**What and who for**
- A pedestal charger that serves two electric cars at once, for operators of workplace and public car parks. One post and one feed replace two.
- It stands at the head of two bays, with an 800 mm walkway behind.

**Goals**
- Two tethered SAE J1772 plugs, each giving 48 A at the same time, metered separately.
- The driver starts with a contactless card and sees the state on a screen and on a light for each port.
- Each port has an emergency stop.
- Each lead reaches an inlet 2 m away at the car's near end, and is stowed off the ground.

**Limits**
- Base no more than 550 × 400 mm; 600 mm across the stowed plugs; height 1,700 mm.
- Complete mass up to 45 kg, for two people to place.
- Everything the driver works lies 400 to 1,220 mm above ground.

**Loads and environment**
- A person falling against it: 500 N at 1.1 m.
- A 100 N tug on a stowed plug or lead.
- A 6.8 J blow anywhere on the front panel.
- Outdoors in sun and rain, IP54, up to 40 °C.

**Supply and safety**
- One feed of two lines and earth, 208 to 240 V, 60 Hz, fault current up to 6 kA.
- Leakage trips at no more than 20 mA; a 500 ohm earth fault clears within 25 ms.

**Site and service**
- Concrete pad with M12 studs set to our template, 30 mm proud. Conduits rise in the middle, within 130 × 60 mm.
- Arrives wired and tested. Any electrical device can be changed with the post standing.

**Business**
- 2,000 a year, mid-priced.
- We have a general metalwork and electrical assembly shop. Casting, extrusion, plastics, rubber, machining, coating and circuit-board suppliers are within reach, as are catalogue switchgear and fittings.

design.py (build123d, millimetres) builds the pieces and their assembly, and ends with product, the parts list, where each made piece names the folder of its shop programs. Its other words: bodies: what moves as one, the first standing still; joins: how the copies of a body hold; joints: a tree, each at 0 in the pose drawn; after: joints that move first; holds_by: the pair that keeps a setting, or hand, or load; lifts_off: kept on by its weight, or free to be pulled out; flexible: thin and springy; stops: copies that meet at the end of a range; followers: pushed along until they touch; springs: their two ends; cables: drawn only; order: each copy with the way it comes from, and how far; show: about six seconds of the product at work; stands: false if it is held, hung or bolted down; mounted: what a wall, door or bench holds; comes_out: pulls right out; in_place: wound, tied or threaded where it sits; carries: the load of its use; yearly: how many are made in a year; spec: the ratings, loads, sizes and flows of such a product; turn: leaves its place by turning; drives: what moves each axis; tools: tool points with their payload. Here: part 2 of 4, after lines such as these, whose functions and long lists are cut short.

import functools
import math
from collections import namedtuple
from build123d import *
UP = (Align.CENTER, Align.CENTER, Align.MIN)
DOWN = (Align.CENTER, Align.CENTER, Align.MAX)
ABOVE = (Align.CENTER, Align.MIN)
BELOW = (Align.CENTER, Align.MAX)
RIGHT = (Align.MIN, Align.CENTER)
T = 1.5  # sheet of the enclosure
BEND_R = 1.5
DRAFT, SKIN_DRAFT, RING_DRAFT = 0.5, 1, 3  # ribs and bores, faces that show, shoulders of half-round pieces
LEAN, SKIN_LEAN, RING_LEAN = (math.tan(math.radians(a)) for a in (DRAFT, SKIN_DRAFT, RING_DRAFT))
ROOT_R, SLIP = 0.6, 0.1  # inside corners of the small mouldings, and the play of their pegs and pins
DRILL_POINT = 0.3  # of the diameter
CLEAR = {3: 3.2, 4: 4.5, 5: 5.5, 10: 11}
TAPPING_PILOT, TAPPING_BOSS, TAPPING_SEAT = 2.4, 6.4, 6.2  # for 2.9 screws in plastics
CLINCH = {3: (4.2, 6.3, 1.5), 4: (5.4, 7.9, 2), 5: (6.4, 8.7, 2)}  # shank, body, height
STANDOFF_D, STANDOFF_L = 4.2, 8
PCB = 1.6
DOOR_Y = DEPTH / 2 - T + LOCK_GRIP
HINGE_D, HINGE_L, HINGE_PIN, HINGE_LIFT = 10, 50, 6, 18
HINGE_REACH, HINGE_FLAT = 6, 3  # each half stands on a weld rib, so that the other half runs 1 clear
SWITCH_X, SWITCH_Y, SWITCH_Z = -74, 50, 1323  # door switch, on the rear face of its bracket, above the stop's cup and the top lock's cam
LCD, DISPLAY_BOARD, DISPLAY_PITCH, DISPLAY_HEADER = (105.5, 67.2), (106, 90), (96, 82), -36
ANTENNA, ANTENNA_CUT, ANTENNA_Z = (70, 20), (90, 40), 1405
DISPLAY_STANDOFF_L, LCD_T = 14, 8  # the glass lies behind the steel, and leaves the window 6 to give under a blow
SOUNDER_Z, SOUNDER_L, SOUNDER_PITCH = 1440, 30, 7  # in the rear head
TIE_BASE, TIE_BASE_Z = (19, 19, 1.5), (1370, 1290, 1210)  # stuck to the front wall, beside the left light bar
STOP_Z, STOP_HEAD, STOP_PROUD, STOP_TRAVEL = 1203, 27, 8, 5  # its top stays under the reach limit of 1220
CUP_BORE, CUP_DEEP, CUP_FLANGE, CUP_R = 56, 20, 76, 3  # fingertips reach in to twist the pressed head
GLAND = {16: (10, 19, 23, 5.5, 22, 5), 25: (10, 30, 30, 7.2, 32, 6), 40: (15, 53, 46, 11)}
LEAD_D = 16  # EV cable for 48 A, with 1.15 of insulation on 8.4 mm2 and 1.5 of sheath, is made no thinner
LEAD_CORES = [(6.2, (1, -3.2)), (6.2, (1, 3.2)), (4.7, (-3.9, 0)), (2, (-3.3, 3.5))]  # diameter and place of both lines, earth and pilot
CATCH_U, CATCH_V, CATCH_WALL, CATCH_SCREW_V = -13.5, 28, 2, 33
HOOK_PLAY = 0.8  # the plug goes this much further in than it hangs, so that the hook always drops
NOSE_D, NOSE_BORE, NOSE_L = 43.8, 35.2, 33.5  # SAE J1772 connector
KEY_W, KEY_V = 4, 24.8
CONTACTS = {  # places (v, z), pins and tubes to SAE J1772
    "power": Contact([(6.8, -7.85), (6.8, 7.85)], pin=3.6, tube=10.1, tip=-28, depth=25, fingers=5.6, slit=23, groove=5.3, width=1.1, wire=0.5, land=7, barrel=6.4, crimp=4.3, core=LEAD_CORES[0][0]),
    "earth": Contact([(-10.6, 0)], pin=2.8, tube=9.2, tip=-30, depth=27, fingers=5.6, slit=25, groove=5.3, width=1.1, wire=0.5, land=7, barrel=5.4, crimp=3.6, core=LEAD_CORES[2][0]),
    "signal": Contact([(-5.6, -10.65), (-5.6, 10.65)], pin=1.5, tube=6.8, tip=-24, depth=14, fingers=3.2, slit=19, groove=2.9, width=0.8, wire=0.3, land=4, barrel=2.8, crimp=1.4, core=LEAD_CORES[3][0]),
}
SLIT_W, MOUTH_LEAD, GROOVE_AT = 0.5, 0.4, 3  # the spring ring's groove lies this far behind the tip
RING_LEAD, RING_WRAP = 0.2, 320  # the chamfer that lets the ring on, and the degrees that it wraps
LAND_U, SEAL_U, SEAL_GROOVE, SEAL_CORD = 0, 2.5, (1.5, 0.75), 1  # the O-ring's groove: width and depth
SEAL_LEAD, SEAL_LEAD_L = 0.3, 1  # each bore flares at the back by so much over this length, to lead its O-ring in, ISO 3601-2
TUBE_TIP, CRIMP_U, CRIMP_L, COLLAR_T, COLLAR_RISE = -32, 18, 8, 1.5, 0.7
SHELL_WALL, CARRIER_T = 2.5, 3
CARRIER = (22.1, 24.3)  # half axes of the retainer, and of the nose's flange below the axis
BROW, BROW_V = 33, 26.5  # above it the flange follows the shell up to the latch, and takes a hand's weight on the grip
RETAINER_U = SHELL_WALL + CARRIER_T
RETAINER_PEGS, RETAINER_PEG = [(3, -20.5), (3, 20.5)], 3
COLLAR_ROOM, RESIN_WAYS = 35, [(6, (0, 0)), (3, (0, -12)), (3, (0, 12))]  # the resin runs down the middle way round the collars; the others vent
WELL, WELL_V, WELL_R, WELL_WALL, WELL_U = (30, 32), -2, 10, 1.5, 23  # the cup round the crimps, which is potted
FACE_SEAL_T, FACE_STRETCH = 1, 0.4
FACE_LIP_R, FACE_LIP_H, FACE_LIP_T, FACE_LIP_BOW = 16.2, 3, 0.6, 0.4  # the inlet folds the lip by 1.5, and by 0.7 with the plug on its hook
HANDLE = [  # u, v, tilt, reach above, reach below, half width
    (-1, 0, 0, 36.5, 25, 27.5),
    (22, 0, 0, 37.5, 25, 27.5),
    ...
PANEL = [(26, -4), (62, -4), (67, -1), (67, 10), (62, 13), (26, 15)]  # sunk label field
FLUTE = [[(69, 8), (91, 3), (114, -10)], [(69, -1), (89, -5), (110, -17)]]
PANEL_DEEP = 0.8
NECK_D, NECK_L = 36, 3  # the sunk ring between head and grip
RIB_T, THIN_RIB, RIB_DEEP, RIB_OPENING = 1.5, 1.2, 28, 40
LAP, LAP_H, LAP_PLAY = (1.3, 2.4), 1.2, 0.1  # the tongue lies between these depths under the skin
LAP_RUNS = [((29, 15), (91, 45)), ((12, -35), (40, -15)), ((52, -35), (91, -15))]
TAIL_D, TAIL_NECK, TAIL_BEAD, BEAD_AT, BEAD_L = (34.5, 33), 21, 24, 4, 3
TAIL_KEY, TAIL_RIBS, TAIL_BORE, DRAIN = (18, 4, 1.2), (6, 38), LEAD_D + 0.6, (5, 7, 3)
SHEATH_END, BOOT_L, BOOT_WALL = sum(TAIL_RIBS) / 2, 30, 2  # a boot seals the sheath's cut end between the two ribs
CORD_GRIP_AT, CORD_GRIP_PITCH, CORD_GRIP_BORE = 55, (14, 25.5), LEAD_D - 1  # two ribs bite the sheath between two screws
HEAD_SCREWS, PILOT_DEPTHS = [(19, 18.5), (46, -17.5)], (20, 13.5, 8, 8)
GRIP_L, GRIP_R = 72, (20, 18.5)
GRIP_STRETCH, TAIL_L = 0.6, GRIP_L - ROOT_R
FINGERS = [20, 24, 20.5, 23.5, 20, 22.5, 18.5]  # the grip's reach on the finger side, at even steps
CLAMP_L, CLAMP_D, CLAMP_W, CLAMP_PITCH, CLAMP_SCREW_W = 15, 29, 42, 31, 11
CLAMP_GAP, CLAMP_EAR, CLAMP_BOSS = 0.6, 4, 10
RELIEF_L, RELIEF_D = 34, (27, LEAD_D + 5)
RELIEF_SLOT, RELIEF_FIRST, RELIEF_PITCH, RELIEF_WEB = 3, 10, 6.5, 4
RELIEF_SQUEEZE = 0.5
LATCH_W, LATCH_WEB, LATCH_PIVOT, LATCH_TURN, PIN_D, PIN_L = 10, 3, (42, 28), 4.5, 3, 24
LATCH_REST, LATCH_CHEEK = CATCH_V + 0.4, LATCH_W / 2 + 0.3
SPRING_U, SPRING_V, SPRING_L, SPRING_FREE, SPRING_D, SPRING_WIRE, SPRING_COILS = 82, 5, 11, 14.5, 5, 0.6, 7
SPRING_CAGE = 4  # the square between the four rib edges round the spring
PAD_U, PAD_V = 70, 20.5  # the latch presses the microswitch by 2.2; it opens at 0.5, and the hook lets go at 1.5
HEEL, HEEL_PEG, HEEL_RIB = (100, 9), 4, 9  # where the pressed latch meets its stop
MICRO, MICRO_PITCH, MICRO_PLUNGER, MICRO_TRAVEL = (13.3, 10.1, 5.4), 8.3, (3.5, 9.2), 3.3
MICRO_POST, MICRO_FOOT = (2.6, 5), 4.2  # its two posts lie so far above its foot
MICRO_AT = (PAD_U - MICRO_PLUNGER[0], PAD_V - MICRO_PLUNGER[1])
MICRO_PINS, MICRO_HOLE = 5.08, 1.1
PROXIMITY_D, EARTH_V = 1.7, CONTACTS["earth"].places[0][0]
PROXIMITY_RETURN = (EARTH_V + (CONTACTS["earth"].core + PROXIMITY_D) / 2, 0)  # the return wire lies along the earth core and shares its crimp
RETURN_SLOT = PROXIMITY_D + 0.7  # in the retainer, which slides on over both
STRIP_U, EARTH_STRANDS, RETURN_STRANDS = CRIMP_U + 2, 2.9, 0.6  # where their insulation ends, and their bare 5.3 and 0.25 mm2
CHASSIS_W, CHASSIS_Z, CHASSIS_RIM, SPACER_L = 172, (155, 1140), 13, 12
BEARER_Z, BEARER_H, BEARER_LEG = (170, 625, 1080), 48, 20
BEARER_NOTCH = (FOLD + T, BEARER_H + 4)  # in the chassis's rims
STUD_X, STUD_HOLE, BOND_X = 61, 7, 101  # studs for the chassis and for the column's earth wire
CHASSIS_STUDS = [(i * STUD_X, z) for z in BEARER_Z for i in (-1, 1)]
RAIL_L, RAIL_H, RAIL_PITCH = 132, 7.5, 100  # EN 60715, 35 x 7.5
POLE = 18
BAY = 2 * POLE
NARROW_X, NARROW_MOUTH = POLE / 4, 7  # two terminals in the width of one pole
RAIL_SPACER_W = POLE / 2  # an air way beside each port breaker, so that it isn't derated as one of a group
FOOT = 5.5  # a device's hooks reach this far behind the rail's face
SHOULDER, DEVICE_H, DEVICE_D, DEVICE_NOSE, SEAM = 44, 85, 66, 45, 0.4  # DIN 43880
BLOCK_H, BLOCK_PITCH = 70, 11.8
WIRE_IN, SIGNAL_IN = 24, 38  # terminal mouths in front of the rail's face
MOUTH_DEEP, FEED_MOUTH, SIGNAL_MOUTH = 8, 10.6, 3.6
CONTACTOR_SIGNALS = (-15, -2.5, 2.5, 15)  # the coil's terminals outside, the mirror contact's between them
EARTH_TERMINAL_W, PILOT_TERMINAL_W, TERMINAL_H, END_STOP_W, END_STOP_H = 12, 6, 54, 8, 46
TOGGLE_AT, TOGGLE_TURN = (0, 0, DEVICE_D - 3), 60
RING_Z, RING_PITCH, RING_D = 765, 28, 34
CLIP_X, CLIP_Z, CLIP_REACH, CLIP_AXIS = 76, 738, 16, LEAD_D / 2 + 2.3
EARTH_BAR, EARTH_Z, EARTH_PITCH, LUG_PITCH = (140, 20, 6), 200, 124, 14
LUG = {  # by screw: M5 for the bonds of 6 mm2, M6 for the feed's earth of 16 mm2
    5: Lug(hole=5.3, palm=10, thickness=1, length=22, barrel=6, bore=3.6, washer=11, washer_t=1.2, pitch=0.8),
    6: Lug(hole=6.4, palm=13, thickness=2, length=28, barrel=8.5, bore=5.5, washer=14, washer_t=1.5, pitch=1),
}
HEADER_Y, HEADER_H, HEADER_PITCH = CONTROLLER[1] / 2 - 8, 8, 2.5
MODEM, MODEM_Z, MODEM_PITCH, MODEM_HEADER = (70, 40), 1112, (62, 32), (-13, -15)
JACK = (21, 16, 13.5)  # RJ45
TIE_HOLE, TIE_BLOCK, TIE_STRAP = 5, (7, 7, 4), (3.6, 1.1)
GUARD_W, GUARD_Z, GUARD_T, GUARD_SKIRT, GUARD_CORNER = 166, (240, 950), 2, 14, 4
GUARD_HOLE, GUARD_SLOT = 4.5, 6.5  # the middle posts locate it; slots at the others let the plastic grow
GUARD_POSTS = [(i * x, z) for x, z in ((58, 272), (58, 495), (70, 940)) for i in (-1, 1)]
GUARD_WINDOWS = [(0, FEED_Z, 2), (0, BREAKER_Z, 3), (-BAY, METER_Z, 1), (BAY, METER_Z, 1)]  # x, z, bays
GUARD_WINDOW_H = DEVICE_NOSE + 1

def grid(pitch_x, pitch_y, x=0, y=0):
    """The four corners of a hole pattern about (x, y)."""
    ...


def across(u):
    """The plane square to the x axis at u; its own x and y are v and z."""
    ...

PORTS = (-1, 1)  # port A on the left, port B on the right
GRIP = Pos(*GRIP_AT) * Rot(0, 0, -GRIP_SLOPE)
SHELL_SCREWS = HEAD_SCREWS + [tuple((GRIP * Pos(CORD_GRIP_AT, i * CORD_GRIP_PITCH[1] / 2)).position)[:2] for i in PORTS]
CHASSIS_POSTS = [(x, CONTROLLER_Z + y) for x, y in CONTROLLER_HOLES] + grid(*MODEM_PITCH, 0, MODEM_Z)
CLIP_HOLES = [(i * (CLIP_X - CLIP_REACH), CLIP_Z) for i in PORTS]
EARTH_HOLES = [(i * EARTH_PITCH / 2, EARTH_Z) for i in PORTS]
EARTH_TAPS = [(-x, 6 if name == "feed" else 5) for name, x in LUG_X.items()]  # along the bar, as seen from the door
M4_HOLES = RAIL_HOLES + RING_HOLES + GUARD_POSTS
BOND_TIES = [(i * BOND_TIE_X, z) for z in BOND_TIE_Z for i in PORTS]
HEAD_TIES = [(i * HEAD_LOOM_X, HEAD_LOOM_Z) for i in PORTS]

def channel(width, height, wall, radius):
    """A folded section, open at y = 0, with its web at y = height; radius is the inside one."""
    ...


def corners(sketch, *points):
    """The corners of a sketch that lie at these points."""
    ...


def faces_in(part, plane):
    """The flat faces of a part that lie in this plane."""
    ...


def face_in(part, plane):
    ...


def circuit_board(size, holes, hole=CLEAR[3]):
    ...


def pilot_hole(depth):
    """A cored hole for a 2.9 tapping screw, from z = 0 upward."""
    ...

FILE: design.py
# ---------------------------------------------------------------- Contact insert


def contact_bores():
    """The rooms of the five contacts, each with a mouth for its pin."""
    with BuildPart() as bores:
        for c in CONTACTS.values():
            with Locations(across(RETAINER_U)), Locations(c.places):
                depth, r = RETAINER_U - c.tip + 0.5, c.land / 2 + 0.1
                Cone(r - depth * LEAN, r, depth, align=DOWN)
                fillet(faces_in(bores, across(RETAINER_U - depth)).edges(), ROOT_R / 2)
                Cone(r - SEAL_LEAD_L * LEAN, r + SEAL_LEAD, SEAL_LEAD_L, align=DOWN)
                Cone(c.pin / 2 + 0.3, c.pin / 2 + 0.7, RETAINER_U - TUBE_TIP, align=DOWN)
    return bores.part


def make_plug_nose():
    """The contact carrier: shell, key and five tubes to SAE J1772, on a flange that the handle traps."""
    length, floor = NOSE_L + SHELL_WALL, across(SHELL_WALL)
    with BuildPart() as nose:
        with Locations(floor):
            Cone(NOSE_D / 2 + 0.1 - length * LEAN, NOSE_D / 2 + 0.1, length, align=DOWN)
        chamfer(nose.edges().group_by(Axis.X)[0], 0.8)
        with BuildSketch(floor.reverse()):
            Rectangle(KEY_V, KEY_W, align=(Align.MAX, Align.CENTER))
        extrude(amount=length - 1, taper=DRAFT)
        with BuildSketch(across(-NOSE_L)):
            Circle(NOSE_BORE / 2 + 0.2)
        extrude(amount=length, taper=DRAFT, mode=Mode.SUBTRACT)
        with BuildSketch(floor):
            for reach, keep in ((CARRIER[0], Keep.BOTTOM), (BROW, Keep.TOP)):
                add(split(Ellipse(reach, CARRIER[1], mode=Mode.PRIVATE), Plane.YZ, keep, mode=Mode.PRIVATE))
            split(bisect_by=across(BROW_V), keep=Keep.BOTTOM)
        extrude(amount=CARRIER_T)
        with Locations(across(RETAINER_U)), Locations(RETAINER_PEGS):
            Cylinder((RETAINER_PEG - SLIP) / 2, CARRIER_T - 0.2, align=UP)
        for c in CONTACTS.values():
            with Locations(floor), Locations(c.places):
                Cone(c.tube / 2 - 0.16, c.tube / 2 + 0.16, SHELL_WALL - TUBE_TIP, align=DOWN)
        fillet(face_in(nose, floor).edges(), ROOT_R)
        add(contact_bores(), mode=Mode.SUBTRACT)
    return nose.part


def make_face_seal():
    """Lies on the nose's floor, stretched over the tubes; the car's inlet folds its bowed lip. Its z is the plug's u."""
    tip = FACE_LIP_T / 2 - FACE_SEAL_T - FACE_LIP_H
    with BuildPart() as seal:
        with BuildSketch(Plane.XZ):
            Rectangle(NOSE_BORE / 2 - 0.2, FACE_SEAL_T, align=(Align.MIN, Align.MAX))
            with BuildLine(mode=Mode.PRIVATE):
                bow = ThreePointArc((FACE_LIP_R, -FACE_SEAL_T), (FACE_LIP_R + FACE_LIP_BOW, (tip - FACE_SEAL_T) / 2), (FACE_LIP_R, tip))
            SlotArc(bow, FACE_LIP_T)
        revolve(axis=Axis.Z)
        for c in CONTACTS.values():
            with Locations(c.places):
                Hole((c.tube - FACE_STRETCH) / 2)
    return seal.part


def well_room():
    """The well round the crimps, and under its floor one room round all five collars."""
    with BuildPart() as room:
        with BuildSketch(across(WELL_U).reverse()):
            with Locations((WELL_V, 0)):
                RectangleRounded(WELL[0] - 2 * WELL_WALL, WELL[1] - 2 * WELL_WALL, WELL_R - WELL_WALL)
        extrude(amount=WELL_U - RETAINER_U - CARRIER_T, taper=DRAFT)
        fillet(room.edges().group_by(Axis.X)[0], ROOT_R)
        with Locations(across(RETAINER_U)):
            for d, place in RESIN_WAYS:
                with Locations(place):
                    Cylinder(d / 2, CARRIER_T, align=UP)
            Cone(COLLAR_ROOM / 2, COLLAR_ROOM / 2 - COLLAR_T * RING_LEAN, COLLAR_T, align=UP)
    return room.part


def earth_keyhole(d, slot):
    """Round the earth core, with a slot for the proximity return beside it."""
    with BuildSketch() as keyhole:
        with Locations((EARTH_V, 0)):
            Circle(d / 2)
        with Locations(((EARTH_V + PROXIMITY_RETURN[0]) / 2, 0)):
            SlotCenterToCenter(PROXIMITY_RETURN[0] - EARTH_V, slot)
    return keyhole.sketch


def make_contact_retainer():
    """Holds the contacts by their collars; the well behind it surrounds the crimps."""
    with BuildPart() as retainer:
        with BuildSketch(across(RETAINER_U)):
            Ellipse(*CARRIER)
            with Locations(RETAINER_PEGS):
                Circle(RETAINER_PEG / 2, mode=Mode.SUBTRACT)
        extrude(amount=CARRIER_T)
        with BuildSketch(across(RETAINER_U + CARRIER_T)):
            with Locations((WELL_V, 0)):
                RectangleRounded(*WELL, WELL_R)
        extrude(amount=WELL_U - RETAINER_U - CARRIER_T, taper=DRAFT)
        fillet(face_in(retainer, across(RETAINER_U + CARRIER_T)).inner_wires().sort_by(SortBy.LENGTH)[-1].edges(), ROOT_R)
        add(well_room(), mode=Mode.SUBTRACT)
        for c in CONTACTS.values():
            with Locations(across(RETAINER_U)), Locations(c.places):
                Cylinder(c.barrel / 2 + SLIP, CARRIER_T, align=UP, mode=Mode.SUBTRACT)
        extrude(across(RETAINER_U) * earth_keyhole(CONTACTS["earth"].barrel + 2 * SLIP, RETURN_SLOT), amount=CARRIER_T, mode=Mode.SUBTRACT)
    return retainer.part


def make_crimp_potting():
    """Buries all bare metal from the nose's back to the insulation, against water that passes the latch."""
    with BuildPart() as potting:
        add(well_room())
        split(bisect_by=across(WELL_U - 1), keep=Keep.BOTTOM)
        for c in CONTACTS.values():
            with Locations(across(CRIMP_U)), Locations(c.places):
                Cylinder(c.barrel / 2, CRIMP_U, align=DOWN, mode=Mode.SUBTRACT)
                if c is not CONTACTS["earth"]:
                    Cylinder(c.core / 2, WELL_U, align=UP, mode=Mode.SUBTRACT)
            with Locations(across(RETAINER_U)), Locations(c.places):
                Cylinder(c.land / 2 + COLLAR_RISE, COLLAR_T, align=UP, mode=Mode.SUBTRACT)
        for u, sizes in ((CRIMP_U, (EARTH_STRANDS, RETURN_STRANDS)), (STRIP_U, (CONTACTS["earth"].core, PROXIMITY_D))):
            extrude(across(u) * earth_keyhole(*sizes), amount=WELL_U - u, mode=Mode.SUBTRACT)
    return potting.part


def contact(kind):
    """A socket of four fingers, with grooves for spring ring and O-ring, a collar and a crimp barrel; its z is the plug's u."""
    # The fingers are drawn as they lie on the car's pin; without it the ring closes the mouth by 0.2 to 0.3
    c = CONTACTS[kind]
    floor, collar, crimp_floor = c.tip + c.depth, c.land / 2 + COLLAR_RISE, CRIMP_U - CRIMP_L
    with BuildPart() as sleeve:
        with BuildSketch(Plane.XZ):
            Polygon((0, floor + DRILL_POINT * c.pin), (c.pin / 2, floor), (c.pin / 2, c.tip + MOUTH_LEAD), (c.pin / 2 + MOUTH_LEAD, c.tip),
                    (c.fingers / 2 - RING_LEAD, c.tip), (c.fingers / 2, c.tip + RING_LEAD), (c.fingers / 2, LAND_U - 1), (c.land / 2, LAND_U), (c.land / 2, RETAINER_U),
                    (collar, RETAINER_U), (collar, RETAINER_U + COLLAR_T), (c.barrel / 2, RETAINER_U + COLLAR_T), (c.barrel / 2, CRIMP_U),
                    (c.crimp / 2, CRIMP_U), (c.crimp / 2, crimp_floor), (0, crimp_floor - DRILL_POINT * c.crimp), align=None)
            with Locations((c.groove / 2, c.tip + GROOVE_AT)):
                Rectangle(c.land, c.width, align=RIGHT, mode=Mode.SUBTRACT)
            with Locations((c.land / 2 - SEAL_GROOVE[1], SEAL_U)):
                Rectangle(c.land, SEAL_GROOVE[0], align=RIGHT, mode=Mode.SUBTRACT)
        revolve(axis=Axis.Z)
        with Locations([Pos(0, 0, c.tip) * Rot(0, 0, a) for a in (0, 90)]):
            Box(SLIT_W, c.land, c.slit, align=UP, mode=Mode.SUBTRACT)
    return sleeve.part


def make_power_contact():
    return contact("power")


def make_earth_contact():
    return contact("earth")


def make_signal_contact():
    return contact("signal")


def spring_ring(kind):
    """An open ring, cut from a close-wound coil that is tighter than its groove; it closes the fingers on the car's pin."""
    c = CONTACTS[kind]
    rise = c.wire * RING_WRAP / 360
    with BuildPart() as ring:
        with BuildLine():
            turn = Helix(c.wire, rise, (c.groove + c.wire) / 2, (0, 0, -rise / 2))
        with BuildSketch(Plane(turn @ 0, z_dir=turn % 0)):
            Circle(c.wire / 2)
        sweep(is_frenet=True)
    return ring.part


def make_power_spring_ring():
    return spring_ring("power")


def make_signal_spring_ring():
    return spring_ring("signal")


def make_contact_seal(kind):
    with BuildPart() as ring:
        Torus(CONTACTS[kind].land / 2 - SEAL_GROOVE[1] + SEAL_CORD / 2, SEAL_CORD / 2)
    return ring.part


# ---------------------------------------------------------------- Handle


@functools.cache
def handle_body(inset=0.0):
    """Half the handle, above z = 0; with an inset it lies that far inside the skin and reaches past the parting."""
    wires, below = [], 1 if inset else 0
    for u, v, tilt, top, bottom, half in HANDLE:
        points = []
        for k in range(9):
            turn = math.pi * k / 8
            points.append(Vector(0, ((top if k < 4 else bottom) - inset) * math.cos(turn), (half - inset + below) * math.sin(turn) - below))
        leaning = [Vector(0, -0.03, i) * (half - inset + below) * math.pi / 8 for i in (1, -1)]  # draft at the parting
        skin = Edge.make_spline(points, leaning, parameters=list(range(9)), scale=False)
        wires.append(Pos(u, v) * Rot(0, 0, -tilt) * Wire([skin, Edge.make_line(points[-1], points[0])]))
    return Solid.make_loft(wires)


def end_wall(place, way):
    """A plane through a place that looks along its x (way = 1) or against it, and leans that way as it rises."""
    return Plane(place * Rot(0, way * (90 + DRAFT), 0))


def rib(length, thickness):
    """A rib that thickens from its tip at z = 0."""
    with BuildPart() as blade:
        with BuildSketch(Plane.XY.offset(RIB_DEEP).reverse()):
            Rectangle(length + 2 * RIB_DEEP * LEAN, thickness + 2 * RIB_DEEP * LEAN)
        extrude(amount=RIB_DEEP, taper=DRAFT)
    return blade.part


def heel_peg():
    """Where the peg stands that stops the pressed latch."""
    pivot = Vector(LATCH_PIVOT)
    return pivot + (Vector(HEEL[0], HEEL[1] - HEEL_PEG / 2) - pivot).rotate(Axis.Z, -LATCH_TURN)


@functools.cache
def handle_skin():
    """The outside of a handle half, solid: the head with its sunk fields, and the tail that lies in the grip."""
    (root, end), neck, bead, bead_at = (d / 2 for d in TAIL_D), TAIL_NECK / 2, TAIL_BEAD / 2, GRIP_L + BEAD_AT
    with BuildPart() as sunk:
        with BuildSketch(Plane.XY.offset(8)) as fields:
            Polygon(*PANEL, align=None)
            fillet(fields.vertices(), 3)
            with BuildLine():
                for line in FLUTE:
                    ThreePointArc(*line)
                for k in (0, -1):
                    Line(FLUTE[0][k], FLUTE[1][k])
            make_face()
        extrude(amount=RIB_DEEP, dir=(0, 0, 1))
        add(handle_body(PANEL_DEEP), mode=Mode.SUBTRACT)
    with BuildPart() as tail:  # with a key for the grip and a bead that the clamp grasps
        with BuildSketch() as section:
            Polygon((-NECK_L - 1, 0), (bead_at + BEAD_L + bead * RING_LEAN, 0), (bead_at + BEAD_L, bead), (bead_at + (bead - neck) * RING_LEAN, bead), (bead_at, neck),
                    (TAIL_L, neck), (TAIL_L - (end - neck) * RING_LEAN, end), (0, root), (-0.1, NECK_D / 2), (-NECK_L - 1, NECK_D / 2), align=None)
            fillet(corners(section, (bead_at, bead), (bead_at, neck), (TAIL_L, neck), (TAIL_L, end)), ROOT_R)
        revolve(axis=Axis.X, revolution_arc=180)
        with BuildSketch():
            Polygon((-1, 0), (-1, -root - TAIL_KEY[2]), (TAIL_KEY[0], 0.3 - root - TAIL_KEY[2]), (TAIL_KEY[0], 0), align=None)
        extrude(amount=TAIL_KEY[1] / 2, taper=SKIN_DRAFT)
    with BuildPart() as skin:
        add(handle_body())
        split(bisect_by=end_wall(Pos(0, 0), 1))
        split(bisect_by=end_wall(GRIP * Pos(-NECK_L, 0), -1))
        add(sunk.part, mode=Mode.SUBTRACT)
        add(GRIP * tail.part)
    return skin.part


def handle_room(base):
    """The inside of a handle half, less its ribs and bosses. The base carries the microswitch and the screws' threads, the cover their heads."""
    wall, grow, (root, end) = SHELL_WALL, RIB_DEEP * LEAN, (d / 2 - SHELL_WALL for d in TAIL_D)
    boss, slack = TAPPING_BOSS / 2 if base else TAPPING_SEAT / 2 + RIB_T, CARRIER[1] * LEAN
    posts = [(MICRO_AT[0] + i * MICRO_PITCH / 2, MICRO_AT[1], MICRO[2] / 2) for i in PORTS]
    with BuildPart() as ribs:
        with Locations((RETAINER_U + CARRIER_T + slack + RIB_T / 2, -3)):  # behind the retainer
            add(rib(RIB_T, 52))
        with Locations(across(0)):
            Cylinder(RIB_OPENING / 2, CRIMP_U, align=UP, mode=Mode.SUBTRACT)
        with Locations([GRIP * Pos(CORD_GRIP_AT + i * CORD_GRIP_PITCH[0] / 2, 0) for i in PORTS]):  # cord grip
            add(rib(RIB_T, CORD_GRIP_BORE + 2 * RIB_T))
            Cylinder(CORD_GRIP_BORE / 2, 3 * RIB_T, rotation=(0, 90, 0), mode=Mode.SUBTRACT)
        with Locations([GRIP * Pos(w, 0) for w in TAIL_RIBS]):  # brace the tail under the hand, and guide the sheath
            add(rib(THIN_RIB, TAIL_NECK))
            Cylinder(TAIL_BORE / 2, 3 * RIB_T, rotation=(0, 90, 0), mode=Mode.SUBTRACT)
        with Locations(SHELL_SCREWS):
            Cone(boss, boss + grow, RIB_DEEP, align=UP)
        with Locations(Vector(HEAD_SCREWS[1]) - (0, boss)):  # ties the lower boss to the wall
            add(rib(RIB_T + 1, 4))
        with Locations((*LATCH_PIVOT, LATCH_CHEEK)):
            Cone(TAPPING_BOSS / 2, TAPPING_BOSS / 2 + grow, RIB_DEEP, align=UP)
        with Locations(heel_peg()):
            Cone(HEEL_PEG / 2, HEEL_PEG / 2 + grow, RIB_DEEP, align=UP)
        with Locations(heel_peg() + (0, -HEEL_RIB / 2, LATCH_CHEEK + 0.5)):  # braces the peg against the thumb, clear of the cores
            add(rib(RIB_T, HEEL_RIB))
        with Locations((SPRING_U, SPRING_V - RIB_T / 2)):  # seat of the spring
            add(rib(SPRING_CAGE + 2 * RIB_T + 0.4, RIB_T))
        with Locations([(SPRING_U + i * (SPRING_CAGE + RIB_T) / 2, SPRING_V + 1, SPRING_CAGE / 2) for i in PORTS]):  # their edges cage its end
            add(rib(RIB_T, 4))
        if base:  # the microswitch's posts stand in two bosses, and a pad in the cover keeps them there
            with Locations(posts):
                Cone(MICRO_POST[0] / 2 + THIN_RIB, MICRO_POST[0] / 2 + THIN_RIB + grow, RIB_DEEP, align=UP)
        else:
            with Locations((*MICRO_AT, MICRO[2] / 2 + 2 * LAP_PLAY)):
                add(rib(10, RIB_T))
    with BuildPart() as tail:
        with BuildSketch() as section:
            Polygon((-NECK_L - wall - 1, 0), (TAIL_L - wall + 0.3, 0), (TAIL_L - wall + 0.3 - end * RING_LEAN, end), (-NECK_L - wall - 1, root), align=None)
            fillet(corners(section, (TAIL_L, end)), ROOT_R)
        revolve(axis=Axis.X, revolution_arc=180)
    with BuildPart() as room:
        add(handle_body(wall))
        split(bisect_by=end_wall(Pos(wall - slack, 0), 1))
        split(bisect_by=end_wall(GRIP * Pos(-NECK_L - wall, 0), -1))
        add(GRIP * tail.part)
        add(ribs.part, mode=Mode.SUBTRACT)
        with Locations(LATCH_PIVOT):
            Cylinder((PIN_D + SLIP) / 2, PIN_L / 2 + 0.2, align=UP)
            add(pilot_hole(PIN_L / 2 + 3))
        if base:
            with Locations(posts):
                Cylinder((MICRO_POST[0] + SLIP) / 2, MICRO_POST[1] + 1, align=UP)
                add(pilot_hole(16))  # cored to the wall
        for place, depth in zip(SHELL_SCREWS, PILOT_DEPTHS):
            with Locations(place):
                if base:
                    add(pilot_hole(depth))
                else:
                    Cylinder(CLEAR[3] / 2, wall, align=UP)
    return room.part


def handle_openings():
    """Notches in a half's rim: for the nose and its key, the latch's arm and button, the lead, and the drain."""
    with BuildPart() as openings:
        with Locations(across(-1)):
            Cylinder(NOSE_D / 2 + 0.15, SHELL_WALL + 1.5, align=UP)
        with Locations(GRIP * across(TAIL_L - SHELL_WALL - 1).location):
            Cylinder(TAIL_BORE / 2, CLAMP_L, align=UP)
        split(bisect_by=Plane.XY)
        with BuildSketch():
            with Locations((-1, -KEY_V)):
                Rectangle(SHELL_WALL + 1.2, 8, align=RIGHT)
        extrude(amount=KEY_W / 2 + 0.1, taper=DRAFT)
        with BuildSketch():
            Polygon((-1, LATCH_REST), (27, LATCH_REST), (27, 42), (-1, 42), align=None)
            Polygon((93.5, 15), (109, 3), (111, 15), (111, 26), (93.5, 26), align=None)
        extrude(amount=LATCH_CHEEK, taper=DRAFT)
        with BuildSketch():
            with Locations(GRIP * Pos(TAIL_L - 1.5, -TAIL_NECK / 2 - 1)):
                Rectangle(*DRAIN[:2], align=BELOW)
        extrude(amount=DRAIN[2] / 2, taper=DRAFT)
    return openings.part


def handle_lap(outer, inner, play):
    """Strips along the parting, between two depths under the skin."""
    with BuildSketch() as lap:
        for inset, mode in ((outer, Mode.ADD), (inner, Mode.SUBTRACT)):
            add(Face(Pos(0, 0, 1) * handle_body(inset).faces().sort_by(Axis.Z)[0].outer_wire()), mode=mode)
        with BuildSketch(mode=Mode.INTERSECT):
            for (u0, v0), (u1, v1) in LAP_RUNS:
                with Locations((u0 - play, v0)):
                    Rectangle(u1 - u0 + 2 * play, v1 - v0, align=Align.MIN)
    return lap.sketch


def handle_tongue():
    with BuildPart() as tongue:
        extrude(handle_lap(*LAP, 0), amount=LAP_H, dir=(0, 0, -1))
    return tongue.part


def handle_rebate():
    with BuildPart() as rebate:
        extrude(handle_lap(LAP[0] - LAP_PLAY, SHELL_WALL + 0.6, 3 * LAP_PLAY), amount=LAP_H + 2 * LAP_PLAY, dir=(0, 0, 1))
    return rebate.part


def screw_wells():
    with BuildPart() as wells:
        with Locations([(*place, SHELL_WALL) for place in SHELL_SCREWS]):
            Cone(TAPPING_SEAT / 2, TAPPING_SEAT / 2 + RIB_DEEP * LEAN, RIB_DEEP, align=UP)
    return wells.part


def make_handle_cover():
    with BuildPart() as cover:
        add(handle_skin())
        for hollow in (handle_room(base=False), handle_openings(), handle_rebate(), screw_wells()):
            add(hollow, mode=Mode.SUBTRACT)
    return cover.part


def make_handle_base():
    with BuildPart() as base:
        add(handle_skin())
        for hollow in (handle_room(base=True), handle_openings()):
            add(hollow, mode=Mode.SUBTRACT)
        add(handle_tongue())
        mirror(about=Plane.XY, mode=Mode.REPLACE)
    return base.part


def make_latch():
    """Hook, arm and thumb button in one lever, cored out from each side to a middle web."""
    hook, seat = CATCH_U - HOOK_PLAY - 0.03, SPRING_V + SPRING_L
    underside = [(hook - 8, 29.5), (hook - 2, 25), (hook, 25), (hook, LATCH_REST), (4, LATCH_REST), (24, 26), (37, 23), (48, 23),
                 (PAD_U - 12, PAD_V), (PAD_U + 4, PAD_V), (SPRING_U - 3.5, seat), (SPRING_U + 4, seat), (HEEL[0] - 4, HEEL[1]), (109, HEEL[1])]
    button = [(110.5, 14), (108.5, 19), (109.5, 23), (103.5, 25.5), (100.5, 22), (97, 24.5), (94.5, 22.5), (94.5, 17.5)]
    back = [(86, 21.5), (72, 27.5), (58, 31), (44, 32.5), (hook - 6, 32.5)]
    pockets = [
        [(5, 29.5), (24, 27.5), (38, 24.5), (38, 31), (5, 31)],
        [(46, 25), (58.5, 22), (70, 22), (70, 26.5), (57.5, 29.5), (46, 30.5)],
        [(72, 22), (74.5, 22), (79, 17.5), (86.5, 17.5), (96.5, 11), (107.5, 11), (108.5, 14), (106, 19), (106, 22), (104, 22.5), (101.5, 19.5), (96.5, 20),
         (96.5, 14.5), (85.5, 20), (72, 26)],
    ]
    with BuildPart() as latch:
        with BuildSketch() as profile:
            Polygon(*underside, *button, *back, align=None)
            fillet(corners(profile, *button[:-1], back[-1], underside[0]), 1.5)
        extrude(amount=LATCH_W / 2)
        draft(latch.faces().group_by(Axis.Z)[1], Plane.XY, DRAFT)
        with BuildSketch(Plane.XY.offset(LATCH_W / 2)) as hollows:
            for pocket in pockets:
                Polygon(*pocket, align=None)
            fillet(hollows.vertices(), 0.7)
            with Locations((hook - 3.2, 29.3)):
                Circle(1.5)
        extrude(amount=(LATCH_WEB - LATCH_W) / 2, taper=SKIN_DRAFT, mode=Mode.SUBTRACT)
        fillet(faces_in(latch, Plane.XY.offset(LATCH_WEB / 2)).edges(), ROOT_R)
        mirror(about=Plane.XY)
        with Locations(LATCH_PIVOT):
            Cylinder(PIN_D / 2 + 0.1, LATCH_W, mode=Mode.SUBTRACT)
        with Locations(Pos(SPRING_U, seat + 0.5) * Rot(90, 0, 0)):  # peg in the spring
            Cone(1.7, 1.2, 3, align=UP)
    return latch.part


def grip_bore():
    """The grip is stretched over the tail, whose key keeps it from turning."""
    root, end = ((d - GRIP_STRETCH) / 2 for d in TAIL_D)
    with BuildPart() as bore:
        with Locations(across(0)):
            Cone(root, end, GRIP_L, align=UP)
        with BuildSketch(across(0)):
            Rectangle(TAIL_D[0] / 2 + TAIL_KEY[2], TAIL_KEY[1] + 0.6, align=(Align.MAX, Align.CENTER))
        extrude(amount=TAIL_KEY[0] + 1, taper=DRAFT)
    return bore.part


def grip_skin():
    reaches = [a + (b - a) * part for a, b in zip(FINGERS, FINGERS[1:]) for part in (0, 0.25, 0.75)] + FINGERS[-1:]
    steps, turns = len(reaches) - 1, [math.radians(a) for a in range(90, 450, 30)]
    with BuildPart() as skin:
        for k, reach in enumerate(reaches):
            r = GRIP_R[0] + (GRIP_R[1] - GRIP_R[0]) * k / steps
            with BuildSketch(across(GRIP_L * k / steps)):
                with BuildLine():
                    Spline([(r * math.cos(a) + (reach - r) * min(math.cos(a), 0) ** 3, r * math.sin(a)) for a in turns], periodic=True)
                make_face()
        loft()
    return skin.part


def make_grip():
    """A soft sleeve with finger hollows; its axis is x."""
    with BuildPart() as grip:
        add(grip_skin())
        add(grip_bore(), mode=Mode.SUBTRACT)
    return grip.part


def clamp_hollows():
    """The bore, with one groove for the beads of tail and relief, and the screws' holes."""
    neck, groove = TAIL_NECK / 2, TAIL_BEAD / 2 + 0.1
    lean = (groove - neck) * RING_LEAN
    with BuildPart() as hollows:
        with BuildSketch() as section:
            Polygon((0, 0), (CLAMP_L, 0), (CLAMP_L, neck), (CLAMP_L - BEAD_AT, neck), (CLAMP_L - BEAD_AT - lean, groove),
                    (BEAD_AT + lean, groove), (BEAD_AT, neck), (0, neck), align=None)
            fillet(corners(section, *[(w, r) for w in (BEAD_AT, CLAMP_L - BEAD_AT) for r in (neck, groove)]), ROOT_R)
        revolve(axis=Axis.X, revolution_arc=180)
        with Locations((CLAMP_SCREW_W, -CLAMP_PITCH / 2)):
            add(pilot_hole(CLAMP_BOSS))
        with Locations((CLAMP_SCREW_W, CLAMP_PITCH / 2)):
            Cylinder(CLEAR[3] / 2, CLAMP_EAR, align=UP)
    return hollows.part


def make_clamp_half():
    """Two of these, face to face with a gap, lock the handle's tail and squeeze the bend relief onto the lead."""
    parting = Plane.XY.offset(CLAMP_GAP / 2)
    with BuildPart() as clamp:
        with Locations(across(0)):
            Cylinder(CLAMP_D / 2, CLAMP_L, align=UP)
        with BuildSketch(parting):
            Rectangle(CLAMP_L, CLAMP_W, align=RIGHT)
        extrude(amount=CLAMP_D / 2, taper=SKIN_DRAFT, mode=Mode.INTERSECT)
        with BuildSketch(parting):  # ears
            with Locations((2, 0)):
                RectangleRounded(CLAMP_L - 2, CLAMP_W, 2, align=RIGHT)
        extrude(amount=CLAMP_EAR - CLAMP_GAP / 2, taper=SKIN_DRAFT)
        fillet(faces_in(clamp, Plane.XY.offset(CLAMP_EAR)).edges().filter_by(Axis.X).group_by(lambda edge: abs(edge.center().Y))[0], 2 * ROOT_R)
        with Locations(parting), Locations((CLAMP_SCREW_W, -CLAMP_PITCH / 2)):
            Cone(TAPPING_BOSS / 2 + 0.2, TAPPING_BOSS / 2, CLAMP_BOSS - CLAMP_GAP / 2, align=UP)
        with Locations((CLAMP_SCREW_W, CLAMP_PITCH / 2, CLAMP_EAR)):
            Cone(TAPPING_SEAT / 2 - 0.1, TAPPING_SEAT / 2 + 0.1, CLAMP_BOSS, align=UP, mode=Mode.SUBTRACT)
        add(clamp_hollows(), mode=Mode.SUBTRACT)
    return clamp.part


def relief_bore():
    """Narrowest under the clamp, where it seals on the lead."""
    length = BEAD_AT + BEAD_L + RELIEF_L + 2
    with BuildPart() as bore:
        with Locations(across(RELIEF_L + 1)):
            Cone(LEAD_D / 2 - 0.1, LEAD_D / 2 - 0.1 + length * LEAN, length, align=DOWN)
    return bore.part


def make_bend_relief():
    """A boot with four rows of slots, their webs turned a quarter from row to row; x = 0 is the clamp's rear face."""
    (root, end), neck, bead = (d / 2 for d in RELIEF_D), TAIL_NECK / 2 + RELIEF_SQUEEZE, TAIL_BEAD / 2
    with BuildPart() as relief:
        with BuildSketch() as section:
            Polygon((-BEAD_AT - BEAD_L, 0), (RELIEF_L + end * RING_LEAN, 0), (RELIEF_L, end), ((root - neck) * RING_LEAN, root), (0, neck),
                    (-BEAD_AT, neck), (-BEAD_AT - 0.1, bead), (-BEAD_AT - BEAD_L, bead), align=None)
            fillet(corners(section, (RELIEF_L, end)), 0.8)
            fillet(corners(section, (-BEAD_AT, bead)), ROOT_R)
        revolve(axis=Axis.X)
        for k in range(4):
            with BuildPart(mode=Mode.PRIVATE) as slot:
                with BuildSketch() as section:
                    with Locations((0, LEAD_D / 2 + 2.2 - 0.3 * k)):
                        Trapezoid(RELIEF_SLOT + 0.4, 4, 90 + RING_DRAFT, align=ABOVE)
                    fillet(section.vertices().group_by(Axis.Y)[0], 0.8)
                revolve(axis=Axis.X)
                Box(RELIEF_PITCH, 2 * RELIEF_D[0], RELIEF_WEB, rotation=(90 * k, 0, 0), mode=Mode.SUBTRACT)
            with Locations((RELIEF_FIRST + k * RELIEF_PITCH, 0)):
                add(slot.part, mode=Mode.SUBTRACT)
        add(relief_bore(), mode=Mode.SUBTRACT)
    return relief.part


def make_latch_spring():
    # The coil's envelope
    return tube(SPRING_D, SPRING_D - 2 * SPRING_WIRE, SPRING_L)


# ---------------------------------------------------------------- Chassis


def chassis_holes():
    with BuildSketch() as holes:
        for places, d in ((CHASSIS_STUDS, STUD_HOLE), (CHASSIS_POSTS, STANDOFF_D), (M4_HOLES, CLINCH[4][0]),
                          (CLIP_HOLES + EARTH_HOLES, CLINCH[5][0]), (BOND_TIES + HEAD_TIES, TIE_HOLE)):
            with Locations(places):
                Circle(d / 2)
    return holes.sketch


def make_mounting_plate():
    """A shallow channel; the devices stand on z = 0, and y is the height above the floor."""
    with BuildPart() as plate:
        extrude(Plane.XZ.offset(-CHASSIS_Z[1]) * Pos(0, -CHASSIS_RIM) * channel(CHASSIS_W, CHASSIS_RIM, T, BEND_R), amount=CHASSIS_Z[1] - CHASSIS_Z[0])
        with Locations([(i * CHASSIS_W / 2, z) for i in PORTS for z in BEARER_Z]):
            Box(2 * BEARER_NOTCH[0], BEARER_NOTCH[1], CHASSIS_RIM, align=DOWN, mode=Mode.SUBTRACT)
        extrude(chassis_holes(), amount=-T, mode=Mode.SUBTRACT)
    return plate.part

def make_earth_bar():
    with BuildPart() as bar:
        Box(*EARTH_BAR, align=UP)
        with Locations([(x, 0) for x, _ in EARTH_HOLES]):
            Hole(CLEAR[5] / 2)
        for x, screw in EARTH_TAPS:
            with Locations((x, 0)):
                Hole(screw / 2)
    return bar.part


def guard_holes():
    with BuildSketch() as holes:
        for x, z, bays in GUARD_WINDOWS:
            with Locations((x, z)):
                RectangleRounded(bays * BAY + 2, GUARD_WINDOW_H, 1.5)
        with Locations(GUARD_POSTS[2:4]):
            Circle(GUARD_HOLE / 2)
        with Locations(GUARD_POSTS[:2] + GUARD_POSTS[4:]):
            SlotOverall(GUARD_SLOT, GUARD_HOLE, rotation=90)
    return holes.sketch


def make_touch_guard():
    """A clear dead front with two folded skirts: only toggles, surge flags and meters come through. It lies on its posts at z = 0, and y is the height above the floor."""
    with BuildPart() as guard:
        section = Pos(0, GUARD_T - GUARD_SKIRT) * channel(GUARD_W, GUARD_SKIRT, GUARD_T, GUARD_T)
        extrude(Plane.XZ.offset(-GUARD_Z[1]) * section, amount=GUARD_Z[1] - GUARD_Z[0])
        fillet(guard.edges().filter_by(Axis.X).group_by(Axis.Z)[0], GUARD_CORNER)
        extrude(guard_holes(), amount=GUARD_T, mode=Mode.SUBTRACT)
    return guard.part


# ---------------------------------------------------------------- Bought units


def tube(outside, bore, length):
    with BuildPart() as sleeve:
        Cylinder(outside / 2, length, align=UP)
        Hole(bore / 2)
    return sleeve.part


def hexagon(flats, height, bore=0, z=0):
    with BuildPart() as nut:
        with Locations((0, 0, z)):
            Cylinder(0.58 * flats, height, align=UP)
        chamfer(nut.edges().filter_by(GeomType.CIRCLE), min(0.05 * flats, height / 4))
        with BuildSketch(Plane.XY.offset(z)):
            RegularPolygon(flats / 2, 6, major_radius=False)
            if bore:
                Circle(bore / 2, mode=Mode.SUBTRACT)
        extrude(amount=height, mode=Mode.INTERSECT)
    return nut.part


def make_din_rail():
    """EN 60715 top-hat rail, 35 x 7.5, its back on z = 0."""
    with BuildPart() as rail:
        with BuildSketch(Plane.YZ):
            Rectangle(27, RAIL_H, align=ABOVE)
            with Locations((0, RAIL_H)):
                Rectangle(35, 1, align=BELOW)
                Rectangle(25, RAIL_H - 1, align=BELOW, mode=Mode.SUBTRACT)
        extrude(amount=RAIL_L / 2, both=True)
        with BuildSketch():
            with GridLocations(25, 0, 5, 1):
                SlotOverall(15, 5.3)
        extrude(amount=1, mode=Mode.SUBTRACT)
    return rail.part


def rail_device(width, height=DEVICE_H, depth=DEVICE_D, nose=DEVICE_NOSE, mouths=(-POLE / 2, POLE / 2), mouth=9, window=None, signals=()):
    """A case with a DIN foot; z = 0 lies on the rail's face, the terminals look to +y and -y."""
    with BuildPart() as case:
        with Locations((0, 0, -FOOT)):
            Box(width, height, SHOULDER + FOOT, align=UP)
        Box(width, nose, depth, align=UP)
        chamfer(case.edges().filter_by(Axis.Z), 0.4)
        Box(width, 32, FOOT, align=DOWN, mode=Mode.SUBTRACT)
        Box(width, 35.2, 1.2, align=DOWN, mode=Mode.SUBTRACT)
        for x in mouths:
            with Locations([(x, i * height / 2, WIRE_IN) for i in PORTS]):
                Box(mouth, 2 * MOUTH_DEEP, mouth, mode=Mode.SUBTRACT)
            with Locations([(x, i * (height / 2 - 7), SHOULDER) for i in PORTS]):
                Cylinder(0.38 * mouth, 6, mode=Mode.SUBTRACT)  # sunk terminal screw
                Box(0.6 * mouth, 0.12 * mouth, 8, mode=Mode.SUBTRACT)
        for x in signals:
            with Locations((x, height / 2, SIGNAL_IN)):
                Box(SIGNAL_MOUTH, 2 * MOUTH_DEEP, SIGNAL_MOUTH, mode=Mode.SUBTRACT)
            with Locations((x, height / 2 - 4, SHOULDER)):
                Cylinder(0.4 * SIGNAL_MOUTH, 3, mode=Mode.SUBTRACT)
        if window:
            with Locations((0, 8, depth)):
                Box(*window, 1.6, mode=Mode.SUBTRACT)
    return case.part


def make_breaker(mouth=9, width=BAY):
    with BuildPart() as case:
        add(rail_device(width, mouths=(-width / 4, width / 4), mouth=mouth))
        with Locations(TOGGLE_AT):
            Cylinder(6.1, width - 7.8, rotation=(0, 90, 0), mode=Mode.SUBTRACT)
        with Locations((0, 0, SHOULDER - SEAM)):  # between the two poles
            Box(SEAM, DEVICE_H, DEVICE_D, align=UP, mode=Mode.SUBTRACT)
        with Locations([(i * width / 4, -15, DEVICE_D) for i in PORTS]):  # contact indicators
            Box(width / 4 - 1, 3, 1.6, mode=Mode.SUBTRACT)
    return case.part


def make_breaker_toggle(width=BAY):
    with BuildPart() as toggle:
        Cylinder(6, width - 8, rotation=(0, 90, 0))
        with Locations(Rot(-TOGGLE_TURN / 2, 0, 0)):
            Box(width - 8, 4, 15, align=UP)
    return toggle.part


def make_rail_spacer():
    """A frame that is open toward -x and from end to end, for air and wires."""
    with BuildPart() as spacer:
        add(rail_device(RAIL_SPACER_W, mouths=()))
        with Locations((-1.5, 0, SHOULDER / 2)):
            Box(RAIL_SPACER_W, DEVICE_H, SHOULDER - 4, mode=Mode.SUBTRACT)
    return spacer.part


def make_earth_monitor():
    return rail_device(POLE, mouths=(-NARROW_X, NARROW_X), mouth=NARROW_MOUTH, depth=58, window=(3, 3), signals=(0,))


def make_contactor():
    return rail_device(BAY, depth=60, window=(8, 4), signals=CONTACTOR_SIGNALS)


def make_meter():
    with BuildPart() as meter:
        add(rail_device(BAY, window=(28, 14), signals=(0,)))
        with Locations((8, -11, DEVICE_D)):  # scroll key
            Cylinder(3, 1, align=UP)
        with Locations((-8, -11, DEVICE_D)):  # pulse lamp
            Hole(1.5, 1)
    return meter.part


def make_surge_protector():
    with BuildPart() as protector:
        add(rail_device(POLE, mouths=(0,), mouth=7, window=(10, 5)))
        with Locations([(0, i * DEVICE_NOSE / 2, DEVICE_D - z) for i in PORTS for z in (3, 6)]):  # finger grooves of the plug-in cartridge
            Box(POLE, 1.6, 1.5, mode=Mode.SUBTRACT)
    return protector.part


def make_power_supply():
    with BuildPart() as supply:
        add(rail_device(BAY, depth=55, mouth=5, window=(3, 3)))
        with Locations([(0, i * DEVICE_H / 2, 10) for i in PORTS]), GridLocations(4, 0, 8, 1):  # vents
            Box(1.8, 4, 14, mode=Mode.SUBTRACT)
        with Locations((0, -8, 55)):  # voltage trimmer
            Hole(2, 3)
    return supply.part


def make_distribution_block():
    return rail_device(BAY, BLOCK_H, 48, 40, mouths=(-BLOCK_PITCH, 0, BLOCK_PITCH), mouth=FEED_MOUTH)


def make_earth_terminal():
    return rail_device(EARTH_TERMINAL_W, TERMINAL_H, 47, 24, mouths=(0,), mouth=7)


def make_pilot_terminal():
    return rail_device(PILOT_TERMINAL_W, TERMINAL_H, 47, 24, mouths=(0,), mouth=4)


def make_end_stop():
    with BuildPart() as stop:
        add(rail_device(END_STOP_W, END_STOP_H, END_STOP_H, 12, mouths=()))
        with Locations((0, 0, END_STOP_H)):  # sunk clamping screw
            Hole(2.7, 3)
            Box(0.8, 4.2, 8, mode=Mode.SUBTRACT)
    return stop.part


def make_leakage_sensor():
    """A potted fluxgate ring on two feet; both lines pass along y."""
    axis = RAIL_H + WIRE_IN
    with BuildPart() as sensor:
        with BuildSketch(Plane.XZ):
            Rectangle(RING_D, axis, align=ABOVE)
            with Locations((0, axis)):
                Circle(RING_D / 2)
                Circle(10, mode=Mode.SUBTRACT)
        extrude(amount=8, both=True)
        with BuildSketch():
            SlotCenterToCenter(RING_PITCH, 11, rotation=90)
            with GridLocations(0, RING_PITCH, 1, 2):
                Circle(CLEAR[4] / 2, mode=Mode.SUBTRACT)
        extrude(amount=2.5)
    return sensor.part


def make_modem():
    with BuildPart() as modem:
        add(circuit_board(MODEM, grid(*MODEM_PITCH)))
        with Locations((10, 2, PCB)):
            Box(29, 24, 3, align=UP)  # radio's shield
        with Locations((*MODEM_HEADER, PCB)):
            Box(10, 4.5, HEADER_H, align=UP)
        with Locations(((JACK[0] - MODEM[0]) / 2, 0, PCB)):
            Box(*JACK, align=UP)
        with Locations((-MODEM[0] / 2, 0, PCB + JACK[2] / 2)):
            Box(2 * MOUTH_DEEP, 11.9, 6.9, mode=Mode.SUBTRACT)
    return modem.part


def make_display():
    with BuildPart() as display:
        add(circuit_board(DISPLAY_BOARD, grid(*DISPLAY_PITCH)))
        Box(*LCD, LCD_T, align=DOWN)
        with Locations((0, DISPLAY_HEADER, PCB)):
            Box(12.5, 6, HEADER_H, align=UP)
    return display.part


def make_antenna():
    with BuildPart() as antenna:
        Box(*ANTENNA, 1, align=UP)
    return antenna.part


def make_lead_clip():
    """A rubber-lined P-clip; the lead runs along y."""
    with BuildPart() as clip:
        with BuildSketch(Plane.XZ):
            Rectangle(CLIP_REACH + 6, 1.6, align=Align.MIN)
            with Locations((0, CLIP_AXIS)):
                Circle(CLIP_AXIS)
                Circle(LEAD_D / 2, mode=Mode.SUBTRACT)
        extrude(amount=6, both=True)
        with Locations((CLIP_REACH, 0)):
            Hole(2.65)
    return clip.part


def make_sheath_boot():
    """Drawn shrunk, with its glue run between the cores; the sheath ends at x = 0."""
    with BuildPart() as boot:
        with BuildSketch():
            r, half = LEAD_D / 2, BOOT_L / 2
            Polygon((-half, 0), (0, 0), (0, r), (half, r), (half, r + BOOT_WALL), (-BOOT_WALL, r + BOOT_WALL), (-3 * BOOT_WALL, r), (-half, r), align=None)
        revolve(axis=Axis.X)
        for d, place in LEAD_CORES:
            with Locations(across(0)), Locations(place):
                Hole(d / 2)
    return boot.part


def make_cable_tie(bundle):
    """Drawn shut with its tail cut off; the bundle runs along y, on the head."""
    with BuildPart() as tie:
        Box(*TIE_BLOCK, align=UP)
        with BuildSketch(Plane.XZ):
            with Locations((0, TIE_BLOCK[2] + bundle / 2)):
                Circle(bundle / 2 + TIE_STRAP[1])
                Circle(bundle / 2, mode=Mode.SUBTRACT)
        extrude(amount=TIE_STRAP[0] / 2, both=True)
        with Locations((0, 0, TIE_BLOCK[2])):
            Box(2, TIE_BLOCK[1], 0.2, mode=Mode.SUBTRACT)  # saddle
    return tie.part


def make_mount_tie(bundle):
    """A tie whose arrowhead snaps through the sheet under z = 0."""
    with BuildPart() as tie:
        add(make_cable_tie(bundle))
        with BuildSketch(Plane.XZ):
            Polygon((0, 0), (0, -7), (0.7, -7), (3, -T), (2, -T), (2, -0.5), (1.4, -0.5), (1.6, -2.5), (0.6, -4.5), (0.6, 0), align=None)
            mirror(about=Plane.YZ)
        extrude(amount=1.4, both=True)
    return tie.part


def make_adhesive_tie(bundle):
    """A tie on a self-adhesive base."""
    with BuildPart() as tie:
        Box(*TIE_BASE, align=UP)
        fillet(tie.edges().filter_by(Axis.Z), 2)
        add(make_cable_tie(bundle))
    return tie.part


def make_ring_lug(screw):
    """Its palm lies on z = 0, and the wire leaves along y."""
    size = LUG[screw]
    with BuildPart() as lug:
        with BuildSketch():
            Circle(size.palm / 2)
            Rectangle(size.barrel - 1, size.length - 8, align=ABOVE)
            Circle(size.hole / 2, mode=Mode.SUBTRACT)
        extrude(amount=size.thickness)
        with Locations(Pos(0, size.length, size.barrel / 2 + 0.1) * Rot(90, 0, 0)):
            Cylinder(size.barrel / 2, size.length / 2, align=UP)
            Cylinder(size.bore / 2, size.length / 2 - 2, align=UP, mode=Mode.SUBTRACT)
    return lug.part


def make_conical_washer(screw):
    """DIN 6796, drawn pressed flat."""
    size = LUG[screw]
    return tube(size.washer, size.hole, size.washer_t)


def make_gland(thread, cable):
    """Body, sealing ring, insert and dome nut, tightened on the cable; it seats on z = 0."""
    length, flats, height, top, *_ = GLAND[thread]
    with BuildPart() as gland:
        Cylinder(0.47 * flats, height, align=UP)
        fillet(gland.edges().group_by(Axis.Z)[-1], 0.12 * flats)
        add(hexagon(flats, top - 1, z=1))
        add(hexagon(flats, 0.64 * height - top - 1, z=top + 1))
        Cylinder(thread / 2, length - 1, align=DOWN)
        Hole(cable / 2)
    return gland.part


def make_gland_nut(thread):
    return hexagon(*GLAND[thread][4:], thread)


def make_breather():
    with BuildPart() as breather:
        add(hexagon(17, 4))
        Cylinder(8, 7, align=UP)
        Cylinder(6, 10, align=DOWN)
        Cylinder(3.5, 10, align=DOWN, mode=Mode.SUBTRACT)
    return breather.part


def make_stop_body():
    with BuildPart() as body:
        Cylinder(14.5, 11, align=UP)
        fillet(body.edges().group_by(Axis.Z)[-1], 1.2)
        Cylinder(11, 13, align=DOWN)
        with Locations((0, 0, 2)):
            Cylinder(8.1, 9, align=UP, mode=Mode.SUBTRACT)
    return body.part


def make_stop_head():
    top, r = CUP_DEEP + STOP_PROUD, STOP_HEAD / 2
    with BuildPart() as head:
        with BuildSketch(Plane.XZ) as section:
            with BuildLine():
                Polyline((0, top), (0, 2 + STOP_TRAVEL), (8, 2 + STOP_TRAVEL), (8, top - 7.5), (r, top - 7.5), (r, top - 3.5))
                TangentArc((0, top), (r, top - 3.5), tangent=(1, 0))
            make_face()
            fillet(section.vertices().group_by(Axis.X)[-1], 1)
        revolve(axis=Axis.Z)
    return head.part


def make_stop_nut():
    with BuildPart() as nut:
        add(tube(29, 22, 6))
        with PolarLocations(14.5, 12):
            Cylinder(1.5, 6, align=UP, mode=Mode.SUBTRACT)
    return nut.part


def make_stop_contacts():
    with BuildPart() as contacts:
        with Locations((0, 0, -13)):
            Box(29.5, 29.5, 6, align=DOWN)
        fillet(contacts.edges().filter_by(Axis.Z), 2)
        with Locations((-5, 0, -19), (5, 0, -19)):
            Box(9.7, 38, 28, align=DOWN)
        with Locations([(x, y, -39) for x, y in grid(10, 38)]):
            Box(4.5, 12, 4.5, mode=Mode.SUBTRACT)
    return contacts.part


def make_sounder():
    """A sealed piezo sounder with its port in the bezel and two terminals behind; it seats on z = 0."""
    with BuildPart() as sounder:
        Cylinder(14.5, 8, align=UP)
        fillet(sounder.edges().group_by(Axis.Z)[-1], 2)
        Cylinder(11, 13, align=DOWN)
        Cylinder(10, SOUNDER_L, align=DOWN)
        with Locations((0, 0, 8)), PolarLocations(5, 6):
            Cylinder(1.2, 5, align=DOWN, mode=Mode.SUBTRACT)
        with Locations([(0, i * SOUNDER_PITCH / 2, -SOUNDER_L) for i in PORTS]):
            Box(SIGNAL_MOUTH, SIGNAL_MOUTH, 2 * MOUTH_DEEP, mode=Mode.SUBTRACT)
    return sounder.part


def make_door_switch():
    """A plunger switch whose M12 neck passes through the bracket; its shoulder is at z = 0."""
    with BuildPart() as switch:
        Box(18, 22, 30, align=DOWN)
        Cylinder(6, 12, align=UP)
        Cylinder(3.05, 24, mode=Mode.SUBTRACT)
    return switch.part


def make_door_plunger():
    with BuildPart() as plunger:
        Cylinder(3, DOOR_Y - SWITCH_Y, align=UP)
        fillet(plunger.edges().group_by(Axis.Z)[-1], 2)
        Cylinder(3, 11, align=DOWN)
    return plunger.part


def make_microswitch():
    with BuildPart() as case:
        with Locations((0, MICRO[1] / 2 - MICRO_FOOT)):
            Box(*MICRO)
        with Locations([(i * MICRO_PITCH / 2, 0, -MICRO[2] / 2) for i in PORTS]):
            Cylinder(MICRO_POST[0] / 2, MICRO_POST[1], align=DOWN)
        with Locations(Pos(*MICRO_PLUNGER) * Rot(90, 0, 0)):
            Cylinder(0.85, 2 * MICRO_TRAVEL + 2.5, align=UP, mode=Mode.SUBTRACT)
        with Locations([Pos(k * MICRO_PINS, -MICRO_FOOT) * Rot(90, 0, 0) for k in (-1, 0, 1)]):
            Cylinder(0.45, 3.5, align=UP)
    return case.part


def make_microswitch_plunger():
    with BuildPart() as plunger:
        with Locations(Pos(*MICRO_PLUNGER) * Rot(90, 0, 0)):
            Cylinder(0.8, MICRO_TRAVEL + 2.5, align=UP)
        fillet(plunger.edges().group_by(Axis.Y)[-1], 0.6)
    return plunger.part


def hinge_barrel(way, rib_angle):
    """A drop section with a round end."""
    with BuildPart() as barrel:
        with Locations((0, 0, way * (HINGE_L + 1) / 4)):
            Cylinder(HINGE_D / 2, (HINGE_L - 1) / 2)
        fillet(barrel.edges().filter_by(GeomType.CIRCLE).sort_by(lambda e: way * e.center().Z)[-1], 3.6)
        with BuildSketch(Plane.XY.offset(way / 2).rotated((0, 0, rib_angle))):
            Polygon((3, -3.8), (HINGE_REACH, -HINGE_FLAT / 2), (HINGE_REACH, HINGE_FLAT / 2), (3, 3.8), align=None)
        extrude(amount=way * (HINGE_L - HINGE_D) / 2)
    return barrel.part
